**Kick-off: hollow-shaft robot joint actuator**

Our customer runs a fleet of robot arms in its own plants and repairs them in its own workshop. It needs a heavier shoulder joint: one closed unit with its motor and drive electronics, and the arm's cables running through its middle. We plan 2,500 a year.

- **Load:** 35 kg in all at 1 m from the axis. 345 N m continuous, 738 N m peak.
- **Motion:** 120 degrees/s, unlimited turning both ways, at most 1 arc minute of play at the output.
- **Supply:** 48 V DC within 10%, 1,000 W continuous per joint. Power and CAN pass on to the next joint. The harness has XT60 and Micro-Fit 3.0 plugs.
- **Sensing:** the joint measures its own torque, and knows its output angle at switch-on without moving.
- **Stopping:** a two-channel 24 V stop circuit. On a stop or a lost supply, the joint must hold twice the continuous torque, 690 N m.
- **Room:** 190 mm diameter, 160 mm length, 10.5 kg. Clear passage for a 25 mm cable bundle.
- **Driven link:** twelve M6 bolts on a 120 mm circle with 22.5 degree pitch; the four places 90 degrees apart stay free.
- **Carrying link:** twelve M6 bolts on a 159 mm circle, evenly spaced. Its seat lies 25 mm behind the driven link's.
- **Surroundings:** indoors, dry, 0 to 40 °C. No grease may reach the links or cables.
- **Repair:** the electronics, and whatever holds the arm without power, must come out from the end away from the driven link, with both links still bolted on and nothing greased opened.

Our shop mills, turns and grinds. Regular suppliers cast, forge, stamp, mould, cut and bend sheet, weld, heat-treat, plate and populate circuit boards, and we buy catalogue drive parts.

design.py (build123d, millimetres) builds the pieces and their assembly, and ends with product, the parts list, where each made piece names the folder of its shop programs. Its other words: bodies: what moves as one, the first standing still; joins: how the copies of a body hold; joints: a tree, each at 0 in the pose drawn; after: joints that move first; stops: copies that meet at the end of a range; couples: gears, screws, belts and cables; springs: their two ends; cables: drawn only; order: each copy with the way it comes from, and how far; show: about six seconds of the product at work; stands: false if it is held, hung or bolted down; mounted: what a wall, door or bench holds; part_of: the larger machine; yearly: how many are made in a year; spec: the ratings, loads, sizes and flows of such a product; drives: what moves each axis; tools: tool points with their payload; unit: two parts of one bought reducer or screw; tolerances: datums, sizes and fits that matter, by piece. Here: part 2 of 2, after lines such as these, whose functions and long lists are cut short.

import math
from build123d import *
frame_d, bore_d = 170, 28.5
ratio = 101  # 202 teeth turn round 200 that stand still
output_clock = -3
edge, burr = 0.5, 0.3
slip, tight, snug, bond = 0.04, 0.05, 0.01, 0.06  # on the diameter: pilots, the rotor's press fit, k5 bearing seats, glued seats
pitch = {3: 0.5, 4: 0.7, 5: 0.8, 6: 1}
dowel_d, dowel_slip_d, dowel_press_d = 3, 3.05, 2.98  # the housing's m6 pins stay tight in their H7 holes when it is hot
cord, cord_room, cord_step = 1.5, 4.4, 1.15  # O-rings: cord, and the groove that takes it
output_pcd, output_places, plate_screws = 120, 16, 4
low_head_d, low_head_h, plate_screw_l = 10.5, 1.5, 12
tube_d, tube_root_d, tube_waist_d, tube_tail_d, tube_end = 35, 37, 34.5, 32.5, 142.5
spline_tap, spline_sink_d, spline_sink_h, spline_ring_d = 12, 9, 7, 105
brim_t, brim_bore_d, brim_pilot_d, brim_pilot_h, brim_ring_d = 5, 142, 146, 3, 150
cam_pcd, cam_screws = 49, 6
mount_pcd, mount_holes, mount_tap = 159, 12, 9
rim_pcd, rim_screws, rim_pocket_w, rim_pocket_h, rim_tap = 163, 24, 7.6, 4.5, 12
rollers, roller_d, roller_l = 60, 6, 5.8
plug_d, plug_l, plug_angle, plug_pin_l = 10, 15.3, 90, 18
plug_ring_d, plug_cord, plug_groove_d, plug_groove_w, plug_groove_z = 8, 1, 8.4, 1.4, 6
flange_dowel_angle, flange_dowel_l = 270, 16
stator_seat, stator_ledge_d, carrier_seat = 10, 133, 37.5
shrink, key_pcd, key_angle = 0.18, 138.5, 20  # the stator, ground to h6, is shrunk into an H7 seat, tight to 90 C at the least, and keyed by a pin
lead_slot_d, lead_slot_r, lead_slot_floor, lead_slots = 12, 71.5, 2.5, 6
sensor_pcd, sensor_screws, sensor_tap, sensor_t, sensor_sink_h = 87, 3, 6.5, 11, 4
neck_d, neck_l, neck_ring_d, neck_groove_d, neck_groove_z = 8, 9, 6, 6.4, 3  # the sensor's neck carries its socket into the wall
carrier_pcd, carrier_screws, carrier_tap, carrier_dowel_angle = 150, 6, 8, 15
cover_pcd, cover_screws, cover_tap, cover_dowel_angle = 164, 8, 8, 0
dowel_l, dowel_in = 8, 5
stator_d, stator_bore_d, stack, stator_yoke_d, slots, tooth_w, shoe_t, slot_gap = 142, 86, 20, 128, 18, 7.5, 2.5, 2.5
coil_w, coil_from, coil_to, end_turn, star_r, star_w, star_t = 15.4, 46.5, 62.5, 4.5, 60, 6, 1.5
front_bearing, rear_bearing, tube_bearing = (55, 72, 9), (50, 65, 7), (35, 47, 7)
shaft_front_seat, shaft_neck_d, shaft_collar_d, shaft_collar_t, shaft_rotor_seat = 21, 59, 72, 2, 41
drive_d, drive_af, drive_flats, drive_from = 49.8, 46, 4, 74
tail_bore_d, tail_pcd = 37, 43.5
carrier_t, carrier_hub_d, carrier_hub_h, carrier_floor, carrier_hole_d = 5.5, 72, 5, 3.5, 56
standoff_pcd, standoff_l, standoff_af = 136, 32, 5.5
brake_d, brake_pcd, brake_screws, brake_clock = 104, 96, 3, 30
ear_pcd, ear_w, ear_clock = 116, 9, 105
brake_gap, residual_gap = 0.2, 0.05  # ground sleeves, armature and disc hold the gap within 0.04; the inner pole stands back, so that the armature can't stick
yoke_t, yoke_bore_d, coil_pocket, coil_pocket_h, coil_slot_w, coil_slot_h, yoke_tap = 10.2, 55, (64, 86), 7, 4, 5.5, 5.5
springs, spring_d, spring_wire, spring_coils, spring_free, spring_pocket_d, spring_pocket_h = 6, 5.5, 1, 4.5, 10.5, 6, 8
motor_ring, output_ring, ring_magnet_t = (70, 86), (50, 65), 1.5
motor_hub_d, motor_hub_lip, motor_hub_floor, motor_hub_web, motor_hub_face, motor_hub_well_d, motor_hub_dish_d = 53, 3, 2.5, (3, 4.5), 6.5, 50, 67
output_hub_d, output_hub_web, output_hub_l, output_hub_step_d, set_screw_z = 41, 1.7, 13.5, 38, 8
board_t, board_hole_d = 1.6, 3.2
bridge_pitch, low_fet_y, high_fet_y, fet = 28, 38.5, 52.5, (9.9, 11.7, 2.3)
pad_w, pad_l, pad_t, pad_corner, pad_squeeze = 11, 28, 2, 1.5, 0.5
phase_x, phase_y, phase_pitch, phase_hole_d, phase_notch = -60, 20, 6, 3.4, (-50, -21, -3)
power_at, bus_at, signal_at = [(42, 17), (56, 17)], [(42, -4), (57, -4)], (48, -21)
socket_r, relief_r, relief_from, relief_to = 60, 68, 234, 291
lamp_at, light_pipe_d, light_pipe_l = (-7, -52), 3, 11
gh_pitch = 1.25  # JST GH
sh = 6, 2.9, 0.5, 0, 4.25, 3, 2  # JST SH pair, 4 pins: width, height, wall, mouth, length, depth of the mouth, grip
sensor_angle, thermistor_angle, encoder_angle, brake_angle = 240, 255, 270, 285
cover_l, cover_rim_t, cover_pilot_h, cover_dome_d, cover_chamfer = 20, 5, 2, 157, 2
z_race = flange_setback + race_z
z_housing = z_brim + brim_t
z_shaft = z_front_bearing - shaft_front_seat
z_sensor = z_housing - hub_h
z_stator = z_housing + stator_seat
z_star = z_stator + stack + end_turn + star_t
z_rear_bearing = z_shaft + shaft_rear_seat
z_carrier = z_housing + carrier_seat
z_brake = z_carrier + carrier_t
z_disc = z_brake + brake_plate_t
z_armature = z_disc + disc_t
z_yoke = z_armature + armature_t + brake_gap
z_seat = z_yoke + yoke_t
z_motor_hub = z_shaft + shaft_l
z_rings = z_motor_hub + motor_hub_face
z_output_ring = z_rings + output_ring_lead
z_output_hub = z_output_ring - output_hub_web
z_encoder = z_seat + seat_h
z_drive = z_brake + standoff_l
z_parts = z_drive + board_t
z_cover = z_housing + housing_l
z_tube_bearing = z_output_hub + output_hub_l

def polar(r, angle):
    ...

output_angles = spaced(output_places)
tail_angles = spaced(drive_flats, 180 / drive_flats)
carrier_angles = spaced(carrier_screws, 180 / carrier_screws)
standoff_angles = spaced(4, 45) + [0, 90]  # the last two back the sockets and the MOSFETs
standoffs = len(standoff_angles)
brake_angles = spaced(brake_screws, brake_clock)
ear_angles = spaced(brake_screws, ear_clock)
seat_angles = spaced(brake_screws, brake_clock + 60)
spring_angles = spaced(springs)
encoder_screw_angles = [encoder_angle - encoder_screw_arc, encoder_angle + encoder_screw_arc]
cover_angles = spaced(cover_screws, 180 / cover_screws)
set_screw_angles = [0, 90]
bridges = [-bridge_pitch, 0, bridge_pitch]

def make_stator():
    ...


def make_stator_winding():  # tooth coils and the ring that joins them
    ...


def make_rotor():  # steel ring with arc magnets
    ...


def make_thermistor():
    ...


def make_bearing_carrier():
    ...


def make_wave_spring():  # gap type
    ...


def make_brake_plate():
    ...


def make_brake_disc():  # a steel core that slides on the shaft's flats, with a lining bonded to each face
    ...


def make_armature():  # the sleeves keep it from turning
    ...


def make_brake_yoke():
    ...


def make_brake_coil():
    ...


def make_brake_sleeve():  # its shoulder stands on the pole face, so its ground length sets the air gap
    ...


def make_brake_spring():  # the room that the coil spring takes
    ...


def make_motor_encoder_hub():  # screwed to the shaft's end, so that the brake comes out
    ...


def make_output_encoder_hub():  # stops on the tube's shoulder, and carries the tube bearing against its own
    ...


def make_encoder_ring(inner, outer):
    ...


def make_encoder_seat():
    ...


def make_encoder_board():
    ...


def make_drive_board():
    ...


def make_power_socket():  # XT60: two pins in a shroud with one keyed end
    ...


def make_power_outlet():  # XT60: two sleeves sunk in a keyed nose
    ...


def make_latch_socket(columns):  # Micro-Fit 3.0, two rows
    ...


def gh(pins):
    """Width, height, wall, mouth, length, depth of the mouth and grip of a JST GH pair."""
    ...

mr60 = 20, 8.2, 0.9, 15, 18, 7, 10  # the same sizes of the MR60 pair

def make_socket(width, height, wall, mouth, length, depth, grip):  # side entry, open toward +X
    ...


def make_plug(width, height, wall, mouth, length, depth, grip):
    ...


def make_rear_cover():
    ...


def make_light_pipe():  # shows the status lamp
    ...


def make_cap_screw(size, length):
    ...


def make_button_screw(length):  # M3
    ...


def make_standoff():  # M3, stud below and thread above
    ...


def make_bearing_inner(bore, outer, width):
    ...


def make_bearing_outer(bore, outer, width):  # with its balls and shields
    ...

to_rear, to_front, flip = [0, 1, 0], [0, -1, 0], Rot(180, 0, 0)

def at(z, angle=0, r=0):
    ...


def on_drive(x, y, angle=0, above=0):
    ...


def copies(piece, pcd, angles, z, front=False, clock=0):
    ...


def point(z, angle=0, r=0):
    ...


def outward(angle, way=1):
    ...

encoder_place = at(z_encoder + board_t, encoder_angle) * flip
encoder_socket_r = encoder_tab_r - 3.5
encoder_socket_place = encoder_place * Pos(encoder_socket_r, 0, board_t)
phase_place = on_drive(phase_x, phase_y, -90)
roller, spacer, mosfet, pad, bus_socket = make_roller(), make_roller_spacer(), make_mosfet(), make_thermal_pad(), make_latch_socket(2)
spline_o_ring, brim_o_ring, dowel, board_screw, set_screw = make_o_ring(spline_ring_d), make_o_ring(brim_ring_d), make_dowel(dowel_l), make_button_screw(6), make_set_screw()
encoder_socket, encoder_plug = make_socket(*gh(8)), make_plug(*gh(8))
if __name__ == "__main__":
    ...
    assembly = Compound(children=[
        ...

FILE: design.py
        at(z_stator) * make_stator(),  # Stator
        at(z_stator) * make_stator_winding(),  # Stator winding
        at(z_star, thermistor_angle, star_r) * make_thermistor(),  # Thermistor
        at(z_shaft + shaft_rotor_seat) * make_rotor(),  # Rotor
        at(z_rear_bearing) * make_bearing_inner(*rear_bearing),  # Rear bearing inner
        at(z_rear_bearing) * make_bearing_outer(*rear_bearing),  # Rear bearing outer
        at((z_rear_bearing + rear_bearing[2] + z_carrier + carrier_floor) / 2) * make_wave_spring(),  # Wave spring
        at(z_carrier) * make_bearing_carrier(),  # Bearing carrier
        *copies(make_cap_screw(4, 12), carrier_pcd, carrier_angles, z_brake),  # Carrier screw
        at(z_carrier - dowel_in, carrier_dowel_angle, carrier_pcd / 2) * dowel,  # Dowel-1
        at(z_cover - dowel_in, cover_dowel_angle, cover_pcd / 2) * dowel,  # Dowel-2
        at(z_brake) * make_brake_plate(),  # Brake plate
        at(z_disc) * make_brake_disc(),  # Brake disc
        at(z_armature) * make_armature(),  # Armature
        at(z_yoke) * make_brake_yoke(),  # Brake yoke
        at(z_yoke + edge) * make_brake_coil(),  # Brake coil
        *copies(make_brake_sleeve(), brake_pcd, brake_angles, z_disc),  # Brake sleeve
        *copies(make_brake_spring(), brake_pcd, spring_angles, z_yoke - brake_gap),  # Brake spring
        *copies(make_cap_screw(3, 16), brake_pcd, brake_angles, z_brake, True),  # Brake screw
        *copies(make_cap_screw(3, 8), ear_pcd, ear_angles, z_disc),  # Ear screw
        at(z_motor_hub) * make_motor_encoder_hub(),  # Motor encoder hub
        *copies(make_button_screw(8), tail_pcd, tail_angles, z_motor_hub + motor_hub_floor),  # Hub screw
        at(z_rings) * make_encoder_ring(*motor_ring),  # Motor encoder ring
        at(z_output_hub, output_clock) * make_output_encoder_hub(),  # Output encoder hub
        at(z_output_ring) * make_encoder_ring(*output_ring),  # Output encoder ring
        *[at(z_output_hub + set_screw_z, output_clock + a, (tube_tail_d - slip / 2) / 2 + 4) * Rot(0, 90, 0) * set_screw for a in set_screw_angles],  # Set screw
        at(z_seat) * make_encoder_seat(),  # Encoder seat
        *copies(make_button_screw(12), brake_pcd, seat_angles, z_encoder),  # Seat screw
        encoder_place * make_encoder_board(),  # Encoder board
        *copies(make_standoff(), standoff_pcd, standoff_angles, z_brake),  # Standoff
        at(z_drive) * make_drive_board(),  # Drive board
        *copies(board_screw, brake_pcd, encoder_screw_angles, z_encoder + board_t),  # Board screw
        *copies(board_screw, standoff_pcd, standoff_angles, z_parts),  # Board screw
        *[on_drive(x, y) * mosfet for x in bridges for y in (high_fet_y, low_fet_y)],  # MOSFET
        *[on_drive(x, (high_fet_y + low_fet_y) / 2, above=fet[2] - pad_squeeze) * pad for x in bridges],  # Thermal pad
        on_drive(*power_at[0]) * make_power_socket(),  # Power socket
        on_drive(*power_at[1]) * make_power_outlet(),  # Power outlet
        *[on_drive(*xy) * bus_socket for xy in bus_at],  # Bus socket
        on_drive(*signal_at) * make_latch_socket(6),  # Signal socket
        phase_place * make_socket(*mr60),  # Phase socket
        phase_place * make_plug(*mr60),  # Phase plug
        at(z_parts, sensor_angle, socket_r) * make_socket(*gh(4)),  # Sensor socket
        at(z_parts, sensor_angle, socket_r) * make_plug(*gh(4)),  # Sensor plug
        at(z_parts, thermistor_angle, socket_r) * make_socket(*gh(2)),  # Thermistor socket
        at(z_parts, thermistor_angle, socket_r) * make_plug(*gh(2)),  # Thermistor plug
        at(z_parts, brake_angle, socket_r) * make_socket(*gh(3)),  # Brake socket
        at(z_parts, brake_angle, socket_r) * make_plug(*gh(3)),  # Brake plug
        *[place * encoder_socket for place in (encoder_socket_place, at(z_parts, encoder_angle, socket_r))],  # Encoder socket
        *[place * encoder_plug for place in (encoder_socket_place, at(z_parts, encoder_angle, socket_r))],  # Encoder plug
        at(z_tube_bearing) * make_bearing_inner(*tube_bearing),  # Tube bearing inner
        at(z_tube_bearing) * make_bearing_outer(*tube_bearing),  # Tube bearing outer
        at(z_cover) * make_rear_cover(),  # Rear cover
        at(z_cover + cover_l) * Pos(lamp_at) * make_light_pipe(),  # Light pipe
        *copies(make_cap_screw(3, 12), cover_pcd, cover_angles, z_cover + cover_rim_t),  # Cover screw
    ])


def each(name, count, first=1):
    return [f"{name}-{k}" for k in range(first, first + count)]


def made(name, material, finish):
    return {name: {"folder": name.lower().replace(" ", "_"), "material": material, "finish": finish}}


def bought(name, sold_as, material, finish, grams, **more):
    return {name: {"bought": sold_as, "material": material, "finish": finish, "grams": grams, **more}}


def thread(size, start, end, male=False):
    return {"male": male, "d": size, "pitch": pitch[size], "from": start, "to": end}


def put(way, *names, travel=160):
    return {"put": list(names), "from": way, "travel": travel}


def loaded(k):
    """The k-th roller or spacer from the loading hole goes in there, and is pushed round the raceway to its place."""
    name = f"Roller spacer-{k // 2 + 1}" if k % 2 else f"Roller-{k // 2 + 1}"
    back = -180 / rollers * (k if k <= rollers else k - 2 * rollers)
    return put(outward(plug_angle), name, travel=25) | ({"turn": {"at": point(z_race), "axis": to_rear, "angle": back}} if k else {})


def lead(d, finish, *through):
    return {"d": d, "finish": finish, "through": [["housing", place, way] for place, way in through]}


def wires(d, angle, colours, *through):
    """Single wires side by side, one to each way of a plug that has a colour."""
    shifts = [Vector(outward(angle + 90, gh_pitch * (k - (len(colours) - 1) / 2))) for k in range(len(colours))]
    return [lead(d, f"{colour} rubber", *[(list(Vector(place) + shift), way) for place, way in (*through, *into_socket(angle))]) for shift, colour in zip(shifts, colours) if colour]


def into_socket(angle):
    """The last bend of a lead: up through the board's relief, and inward into its plug."""
    _, height, _, mouth, _, _, grip = gh(0)
    back = socket_r + mouth + grip
    return [(point(z_parts + height / 2 - 7, angle, back + 7), to_rear), (point(z_parts + height / 2, angle, back), outward(angle, -1))]


def phase_lead(k, colour):
    _, height, _, mouth, _, _, grip = mr60
    x, y, angle, bend = phase_x + k * phase_pitch, phase_y - mouth - grip, 195 + 5 * k, 12
    return lead(3.6, colour, (point(z_star, angle, star_r), to_rear), (point(z_brake, angle, star_r), to_rear),
                (list(on_drive(x, y - bend, above=height / 2 - bend).position), to_rear), (list(on_drive(x, y, above=height / 2).position), outward(90)))


aluminium, gear_set = "aluminium 6061-T6", "strain wave reducer component set, hat type, size 40, ratio 100"
stator_kit = "frameless servo motor stator 142 x 20, 48 V 1000 W, 0.2 N m/A, 27.5 A rated, 54 A peak"  # wound to order, for 12 V rms a 1000 rpm
lead_sockets = ["Phase", "Sensor", "Thermistor", "Brake"]
drive_parts = [*each("MOSFET", 6), "Power socket-1", "Power outlet-1", *each("Bus socket", 2), "Signal socket-1", *[f"{n} socket-1" for n in lead_sockets], "Encoder socket-2"]

product = {
    "name": "Hollow-shaft strain wave joint actuator",
    "yearly": 2500,
    "part_of": "robot arm",
    "stands": False,
    "mounted": ["Bearing flange-1"],
    "pieces": {
        **made("Output plate", aluminium, "anodised aluminium"),
        **made("Bearing flange", "bearing steel 100Cr6", "blackened steel"),
        **made("Inner ring", "bearing steel 100Cr6", "blackened steel"),
        **made("Loading plug", "bearing steel 100Cr6", "blackened steel"),
        **made("Roller spacer", "acetal (POM)", "white plastic"),
        **made("Motor housing", aluminium, "anodised aluminium"),
        **made("Motor shaft", "alloy steel 42CrMo4", "blackened steel"),
        **made("Bearing carrier", aluminium, "aluminium"),
        **made("Brake plate", "mild steel S235", "zinc steel"),
        **made("Armature", "mild steel S235", "zinc steel"),
        **made("Brake yoke", "mild steel S235", "zinc steel"),
        **made("Brake sleeve", "stainless steel 303", "stainless steel"),
        **made("Brake spring", "spring steel", "steel"),
        **made("Motor encoder hub", aluminium, "aluminium"),
        **made("Output encoder hub", aluminium, "aluminium"),
        **made("Encoder seat", aluminium, "aluminium"),
        **made("Encoder board", "FR4", "green plastic"),
        **made("Drive board", "FR4", "green plastic"),
        **made("Thermal pad", "silicone", "#8fb4d9 plastic"),  # soft ceramic-filled gap filler
        **made("Rear cover", aluminium, "anodised aluminium"),
        **bought("Circular spline", gear_set, "ductile iron", "steel", 625,
                 threads=[thread(6, [*polar(output_pcd / 2, a), 0], [*polar(output_pcd / 2, a), spline_tap]) for a in output_angles]),
        **bought("Flexspline", gear_set, "alloy steel 42CrMo4", "steel", 370),
        **bought("Wave generator", gear_set, "steel C45", "steel", 230),
        **bought("Flexible bearing", gear_set, "bearing steel 100Cr6", "steel", 225),
        **bought("Stator", stator_kit, "electrical steel M270-35A", "dark grey paint", 925),
        **bought("Stator winding", stator_kit, "copper", "copper", 420),
        **bought("Rotor", "frameless servo motor rotor 85 x 20, 16 neodymium poles", "steel C45", "nickel", 310),
        **bought("Thermistor", "NTC thermistor 10k", "PBT-GF30", "black plastic", 0.05),
        **bought("Torque sensor", "non-contact magnetoelastic torque sensor ring, 800 N m, coils only, with JST SH socket", "PBT-GF30", "black plastic", 60),  # made to the flexspline's size
        **bought("Brake coil", "brake magnet coil 48 V, 30 W to pull, 5 W to hold", "copper", "copper", 85),
        **bought("Brake disc", "dry brake disc 87 x 3, steel core with bonded friction linings, ground, friction 0.3 to 0.4", "friction lining on steel", "#6b4a2b plastic", 55),
        **bought("Motor encoder ring", "magnetic nonius encoder ring 70 x 86, 64/63 pole pairs, 2 mm poles", "ferrite", "black plastic", 11),
        **bought("Output encoder ring", "magnetic nonius encoder ring 50 x 65, 64/63 pole pairs, 1.5 mm poles", "ferrite", "black plastic", 7),
        **bought("Roller", "cylindrical bearing roller 6 x 5.8", "bearing steel 100Cr6", "steel", 1.3),
        **bought("Front bearing inner", "ball bearing 6811-2Z 55x72x9", "bearing steel 100Cr6", "steel", 30),
        **bought("Front bearing outer", "ball bearing 6811-2Z 55x72x9", "bearing steel 100Cr6", "steel", 53),
        **bought("Rear bearing inner", "ball bearing 6810-2Z 50x65x7", "bearing steel 100Cr6", "steel", 19),
        **bought("Rear bearing outer", "ball bearing 6810-2Z 50x65x7", "bearing steel 100Cr6", "steel", 33),
        **bought("Tube bearing inner", "ball bearing 6807-2RS 35x47x7", "bearing steel 100Cr6", "steel", 10),
        **bought("Tube bearing outer", "ball bearing 6807-2RS 35x47x7", "bearing steel 100Cr6", "steel", 19),
        **bought("Shaft snap ring", "snap ring SW 55", "spring steel", "blackened steel", 4, flexible=True),
        **bought("Bore snap ring", "snap ring SB 72", "spring steel", "blackened steel", 7, flexible=True),
        **bought("Wave spring", "wave spring washer for 65 mm bearings, 4 free, 260 N at 2.2", "spring steel", "steel", 4.7, flexible=True),
        **bought("Output seal", "radial lip seal 132x148x6", "rubber NBR", "black rubber", 28),  # moulded to order, as for reducers
        **bought("Shaft seal", "radial lip seal 55x68x8", "rubber NBR", "black rubber", 13),
        **bought("Tube seal", "radial lip seal 35x42x4", "rubber NBR", "black rubber", 2),
        **bought("Wear sleeve", "thin-wall shaft wear sleeve 35 x 13, hard coated, lead-free Ra 0.4", "stainless steel 304", "stainless steel", 3),
        "Spline O-ring": {"bought": f"ORING {spline_ring_d}x{cord}"},
        "Brim O-ring": {"bought": f"ORING {brim_ring_d}x{cord}"},
        "Sensor O-ring": {"bought": f"ORING {neck_ring_d}x{plug_cord}"},
        "Plug O-ring": {"bought": f"ORING {plug_ring_d}x{plug_cord}"},
        **bought("Plate screw", "ultra-low head socket screw M6x12", "alloy steel 42CrMo4", "steel", 3.5, threads=[thread(6, [0, 0, 0], [0, 0, -plate_screw_l], True)]),
        "Rim screw": {"bought": "ISO4762 M4x35", "finish": "blackened steel"},
        "Spline screw": {"bought": "ISO4762 M5x20", "finish": "blackened steel"},
        "Cam screw": {"bought": "ISO4762 M3x12", "finish": "blackened steel"},
        "Sensor screw": {"bought": "ISO7380 M3x12"},
        "Carrier screw": {"bought": "ISO4762 M4x12"},
        "Brake screw": {"bought": "ISO4762 M3x16"},
        "Ear screw": {"bought": "ISO4762 M3x8"},
        "Hub screw": {"bought": "ISO7380 M3x8"},
        "Cover screw": {"bought": "ISO4762 M3x12"},
        "Seat screw": {"bought": "ISO7380 M3x12"},
        "Board screw": {"bought": "ISO7380 M3x6"},
        "Set screw": {"bought": "ISO4026 M3x4"},
        "Dowel": {"bought": f"ISO2338 {dowel_d}x{dowel_l}"},
        "Flange dowel": {"bought": f"ISO2338 {dowel_d}x{flange_dowel_l}"},
        "Stator key": {"bought": f"ISO2338 {dowel_d}x{flange_dowel_l}"},
        "Plug pin": {"bought": f"ISO2338 {dowel_d}x{plug_pin_l}"},
        **bought("Standoff", "hexagon standoff M3x32, male and female", "brass C360", "brass", 7,
                 threads=[thread(3, [0, 0, 0], [0, 0, -5], True), thread(3, [0, 0, standoff_l], [0, 0, standoff_l - 6])]),
        **bought("Light pipe", "press-fit panel light pipe 3 x 11", "PC", "clear", 0.1),
        **bought("MOSFET", "MOSFET IPT015N10N5 100 V 300 A", "bakelite", "black plastic", 0.8),
        **bought("Power socket", "XT60PB-M board connector, male, 2 pins, 60 A", "PA6", "yellow plastic", 4),
        **bought("Power outlet", "XT60PB-F board connector, female, 2 pins, 60 A", "PA6", "yellow plastic", 4),
        **bought("Bus socket", "Micro-Fit 3.0 header, 4 pins, CAN", "PA6", "black plastic", 1),
        **bought("Signal socket", "Micro-Fit 3.0 header, 12 pins, safe torque off and signals", "PA6", "black plastic", 2),
        **bought("Phase socket", "MR60PW board connector, 3 pins, 60 A", "PA6", "yellow plastic", 6),
        **bought("Phase plug", "MR60 cable plug, 3 pins, 60 A", "PA6", "yellow plastic", 5),
        **bought("Neck plug", "JST SH cable plug, 4 pins", "PA6", "ivory plastic", 0.1),
        **{name: entry for use, pins in (("Thermistor", 2), ("Brake", 3), ("Sensor", 4), ("Encoder", 8)) for half, kind in (("socket", "header"), ("plug", "cable plug"))
           for name, entry in bought(f"{use} {half}", f"JST GH {kind}, {pins} pins", "PA6", "ivory plastic", 0.3).items()},
    },
    "bodies": {
        "housing": ["Motor housing-1"],
        "output": ["Output plate-1", "Wear sleeve-1", *each("Plate screw", plate_screws), "Circular spline-1", *each("Spline screw", output_places), *each("Spline O-ring", 2), "Inner ring-1",
                   "Output encoder hub-1", "Output encoder ring-1", *each("Set screw", 2), "Tube bearing inner-1"],
        "rotor": ["Motor shaft-1", "Rotor-1", "Wave generator-1", "Flexible bearing-1", *each("Cam screw", cam_screws), "Tube seal-1", "Front bearing inner-1", "Shaft snap ring-1",
                  "Rear bearing inner-1", "Brake disc-1", "Motor encoder hub-1", *each("Hub screw", drive_flats), "Motor encoder ring-1"],
        "armature": ["Armature-1"],
    },
    # All screws are set with threadlocker.  Dowels are m6 in reamed holes, and seals are oversize: both are drawn at their nominal size
    "joins": [
        ["Stator-1", "Motor housing-1", "press"], ["Stator key-1", "Motor housing-1", "press"], ["Thermistor-1", "Stator winding-1", "glue"], ["Rotor-1", "Motor shaft-1", "press"],
        ["Front bearing inner-1", "Motor shaft-1", "press"], ["Rear bearing inner-1", "Motor shaft-1", "press"], ["Tube bearing inner-1", "Output encoder hub-1", "press"],
        ["Shaft snap ring-1", "Motor shaft-1", "snap"], ["Bore snap ring-1", "Motor housing-1", "snap"],
        ["Output seal-1", "Bearing flange-1", "press"], ["Shaft seal-1", "Motor housing-1", "press"], ["Tube seal-1", "Motor shaft-1", "press"],
        ["Plug pin-1", "Bearing flange-1", "press"], ["Flange dowel-1", "Motor housing-1", "press"], *[[n, "Motor housing-1", "press"] for n in each("Dowel", 2)],
        ["Bearing carrier-1", "Motor housing-1", "press"], ["Wear sleeve-1", "Output plate-1", "press"], ["Brake coil-1", "Brake yoke-1", "glue"],
        ["Motor encoder ring-1", "Motor encoder hub-1", "glue"], ["Output encoder ring-1", "Output encoder hub-1", "glue"],
        *[[n, "Drive board-1", "solder"] for n in drive_parts], ["Encoder socket-1", "Encoder board-1", "solder"],
        # The MR60 and the SH plug hold by friction; the GH plugs latch, and their latches are left plain
        *[[f"{n} plug-1", f"{n} socket-1", "press"] for n in lead_sockets], *[[f"Encoder plug-{k}", f"Encoder socket-{k}", "press"] for k in (1, 2)],
        ["Neck plug-1", "Torque sensor-1", "press"],
        *[[n, "Rear cover-1", "glue"] for n in each("Thermal pad", 3)], ["Light pipe-1", "Rear cover-1", "press"],
    ],
    "joints": [
        # The output turns without end; only the user's cables and the controller limit it
        {"name": "output", "type": "hinge", "on": "housing", "moves": "output", "at": point(z_race), "axis": to_rear, "after": {"brake": brake_gap}},
        {"name": "rotor", "type": "hinge", "on": "housing", "moves": "rotor", "at": point(z_stator), "axis": to_rear},
        # No hand works it: the coil pulls the armature with about 690 N, hot and at 43 V, and with 410 N once the gap has worn to 0.3
        {"name": "brake", "type": "slide", "on": "housing", "moves": "armature", "at": point(z_armature), "axis": to_rear, "range": [0, brake_gap]},
    ],
    "stops": [{"joint": "brake", "at": 0, "between": ["Armature-1", "Brake disc-1"]}, {"joint": "brake", "at": brake_gap, "between": ["Armature-1", "Brake yoke-1"]}],
    # The flexspline's teeth lie between these two and carry the mesh
    "couples": [{"follows": "rotor", "drive": "output", "ratio": ratio, "between": ["Flexible bearing-1", "Circular spline-1"], "unit": True}],
    "springs": [{"copy": name, "from": ["armature", point(z_yoke - brake_gap, a, brake_pcd / 2)], "to": ["housing", point(z_yoke + spring_pocket_h, a, brake_pcd / 2)]}
                for name, a in zip(each("Brake spring", springs), spring_angles)],
    # 12 V a 1000 rpm is 0.198 N m/A: 5.4 N m at 27.5 A, and 10.2 at 54 A with saturation.  Less 0.3 for the seals, through 101 : 1 at 75 %: 386 and 750 N m
    "drives": [{"joint": "output", "by": ["Stator-1", "Rotor-1"], "rated": 345, "peak": 738, "speed": 120, "brake": True}],
    "tools": [{"on": "Output plate-1", "at": point(0), "payload_kg": 35}],
    # Rails: 48 V, 22 A rated and 50 A peak, from the robot through the male XT60, and on to the next joint by the female one; 12 V 0.3 A, 5 V 0.3 A and 3.3 V 0.1 A from converters on the drive.
    # The robot's supply has the main fuse and the shunt for braking energy; the drive has a clamp diode.
    # Motor: three MOSFET half bridges, 54 A peak, by three 12 AWG leads and the MR60 plug.
    # Brake: 48 V 0.62 A for 0.2 s, then chopped to 40 %, through a 1 A fuse, a high-side and a low-side switch, by the 3-pin lead.
    #   Both are off unless driven: it closes in about 20 ms on a stop, a reset, or the loss of any rail.
    # Encoders: 5 V and SPI, by the 8-pin lead.  Torque sensor: exciter and amplifier on the drive board, with one pair to the exciting coils and one from the sensing coils in the 4-pin lead.  Thermistor: an analogue input, by the 2-pin lead.
    # Stop button: the robot's, by two isolated 24 V 5 mA inputs on the 12-pin socket; either one, once dead, cuts the brake's coil at once and the gate drivers' supply.
    "cables": [
        *[phase_lead(k, colour) for k, colour in ((1, "red rubber"), (0, "yellow rubber"), (-1, "blue rubber"))],
        lead(1.2, "grey rubber", (point(z_sensor + sensor_t + neck_l + sh[6], sensor_angle, sensor_pcd / 2), to_rear),
             (point(z_housing + 3.5, sensor_angle, sensor_pcd / 2 + 4.5), outward(sensor_angle)), (point(z_housing + 3.5, sensor_angle, lead_slot_r - 2.5), outward(sensor_angle)),
             (point(z_housing + 8.5, sensor_angle, lead_slot_r + 2.5), to_rear), (point(z_brake + 2, sensor_angle, lead_slot_r + 2.5), to_rear), *into_socket(sensor_angle)),
        *wires(0.8, thermistor_angle, ["white", "black"], *[(point(z, thermistor_angle, star_r), to_rear) for z in (z_star + 1.5, z_brake + 2)]),
        *wires(1, brake_angle, ["red", None, "black"], *[(point(z_yoke + coil_slot_h - 2, brake_angle, r), outward(brake_angle)) for r in (coil_pocket[1] / 2, socket_r)]),
        *wires(0.8, encoder_angle, ["red", "black", "yellow", "green", "blue", "white", "orange", "black"],
               (point(z_encoder - gh(8)[1] / 2, encoder_angle, encoder_socket_r + gh(8)[3] + gh(8)[6]), outward(encoder_angle))),
    ],
    "order": [
        {"put": ["Motor housing-1"]},
        put(to_front, "Flange dowel-1", "Stator key-1"), put(to_rear, *each("Dowel", 2)),
        # The sensor's lead has a plug at each end, and slack enough to follow the sensor out to the front
        {"group": "sensor", "steps": [{"put": ["Torque sensor-1"]}, put(to_rear, "Sensor O-ring-1", travel=20)]},
        put(to_front, "@sensor"), put(to_front, *each("Sensor screw", sensor_screws)), put(to_rear, "Neck plug-1"),
        put(to_rear, "Stator-1", "Stator winding-1"), put(to_rear, "Thermistor-1"),  # the housing's wall is warmed to 110 C for it
        # The front bearing takes the wave generator's thrust: both its snap rings are picked by thickness, to leave 0.05 of play at most
        put(to_rear, "Front bearing outer-1", "Front bearing inner-1"), put(to_rear, "Bore snap ring-1"),
        {"group": "rotor", "steps": [{"put": ["Motor shaft-1"]}, put(to_rear, "Rotor-1"), put(to_rear, "Rear bearing inner-1", "Rear bearing outer-1"), put(to_front, "Tube seal-1")]},
        put(to_rear, "@rotor"), put(to_front, "Shaft snap ring-1"), put(to_front, "Shaft seal-1"),  # on a guide, against the magnets' pull
        put(to_rear, "Wave spring-1"), put(to_rear, "Bearing carrier-1"), put(to_rear, *each("Carrier screw", carrier_screws)),
        {"group": "plug", "steps": [{"put": ["Loading plug-1"]}, put(outward(plug_angle), "Plug O-ring-1", travel=25)]},
        {"group": "output bearing", "steps": [
            {"put": ["Bearing flange-1"]}, put(to_front, "Inner ring-1"),
            *[loaded(k) for k in (*range(rollers, 0, -1), *range(rollers + 1, 2 * rollers), 0)],  # pushed in from a magazine that holds them crossed and spaced
            put(outward(plug_angle), "@plug", travel=25), put(to_rear, "Plug pin-1"), put(to_front, "Output seal-1"),
            put(to_front, "Spline O-ring-2"), put(to_front, "Circular spline-1"), put(to_front, *each("Spline screw", output_places))]},
        # The splines mesh while the flexspline is round.  The cam goes in last, and is turned slowly while the rim screws are tightened crosswise
        {"group": "hat", "steps": [{"put": ["Flexspline-1"]}, put(to_front, "Brim O-ring-1"), put(to_rear, "Brim O-ring-2")]},
        put(to_front, "@hat"), put(to_front, "@output bearing"), put(to_front, *each("Rim screw", rim_screws)),
        put(to_front, "Wave generator-1", "Flexible bearing-1"), put(to_front, *each("Cam screw", cam_screws)),
        {"group": "plate", "steps": [{"put": ["Output plate-1"]}, put(to_rear, "Wear sleeve-1")]},
        put(to_front, "Spline O-ring-1"), put(to_front, "@plate"), put(to_front, *each("Plate screw", plate_screws)),
        # The brake is stacked on its yoke with the poles up, screwed shut and gauged; its coil frees the disc while it slides onto the flats
        {"group": "brake", "steps": [{"put": ["Brake yoke-1"]}, put(to_front, "Brake coil-1"), put(to_front, *each("Brake sleeve", brake_screws)), put(to_front, *each("Brake spring", springs)),
                                     put(to_front, "Armature-1"), put(to_front, "Brake disc-1"), put(to_front, "Brake plate-1"), put(to_front, *each("Brake screw", brake_screws))]},
        put(to_rear, "@brake"), put(to_rear, *each("Ear screw", brake_screws)),
        {"group": "motor hub", "steps": [{"put": ["Motor encoder hub-1"]}, put(to_rear, "Motor encoder ring-1")]},
        put(to_rear, "@motor hub"), put(to_rear, *each("Hub screw", drive_flats)),
        {"group": "output hub", "steps": [{"put": ["Output encoder hub-1"]}, put(to_rear, "Output encoder ring-1"), put(to_rear, "Tube bearing inner-1", "Tube bearing outer-1")]},
        put(to_rear, "@output hub"), *[put(outward(output_clock + a), name, travel=80) for name, a in zip(each("Set screw", 2), set_screw_angles)],
        put(to_rear, "Encoder seat-1"), put(to_rear, *each("Seat screw", brake_screws)),
        {"group": "encoder", "steps": [{"put": ["Encoder board-1"]}, put(to_front, "Encoder socket-1"), put(outward(encoder_angle), "Encoder plug-1", travel=20)]},
        put(to_rear, "@encoder"), put(to_rear, *each("Board screw", 2)), put(to_rear, *each("Standoff", standoffs)),
        {"group": "drive", "steps": [{"put": ["Drive board-1"]}, put(to_rear, *drive_parts)]},
        put(to_rear, "@drive"), put(to_rear, *each("Board screw", standoffs, 3)), {"put": ["Phase plug-1"], "path": [outward(270, 9), [0, 30, 0]]},
        *[put(outward(a), name, travel=40) for name, a in (("Sensor plug-1", sensor_angle), ("Thermistor plug-1", thermistor_angle), ("Encoder plug-2", encoder_angle), ("Brake plug-1", brake_angle))],
        {"group": "cover", "steps": [{"put": ["Rear cover-1"]}, put(to_front, *each("Thermal pad", 3)), put(to_rear, "Light pipe-1")]},
        put(to_rear, "@cover"), put(to_rear, *each("Cover screw", cover_screws)),
    ],
    "show": [
        {"move": {"brake": brake_gap}, "seconds": 0.3},
        {"move": {"output": 360}, "seconds": 3.3}, {"move": {"output": -90}, "seconds": 4.1}, {"move": {"output": 0}, "seconds": 1},
        {"move": {"brake": 0}, "seconds": 0.3},
    ],
    "tolerances": {"Motor housing": {"features": [{"at": [*polar((stator_d - shrink) / 2, 180 / lead_slots), stator_seat + stack / 2], "size": "H7"}]}},
    "spec": {
        "size": [frame_d, 143.6, frame_d], "grams": 9500,
        "volts": 48, "watts": 1000,
        "mates": [["Output plate-1", f"PCD {output_pcd}"], ["Bearing flange-1", f"PCD {mount_pcd}"]],
        "loads": [{"joint": "output", "newton_metres": 738}],
    },
}
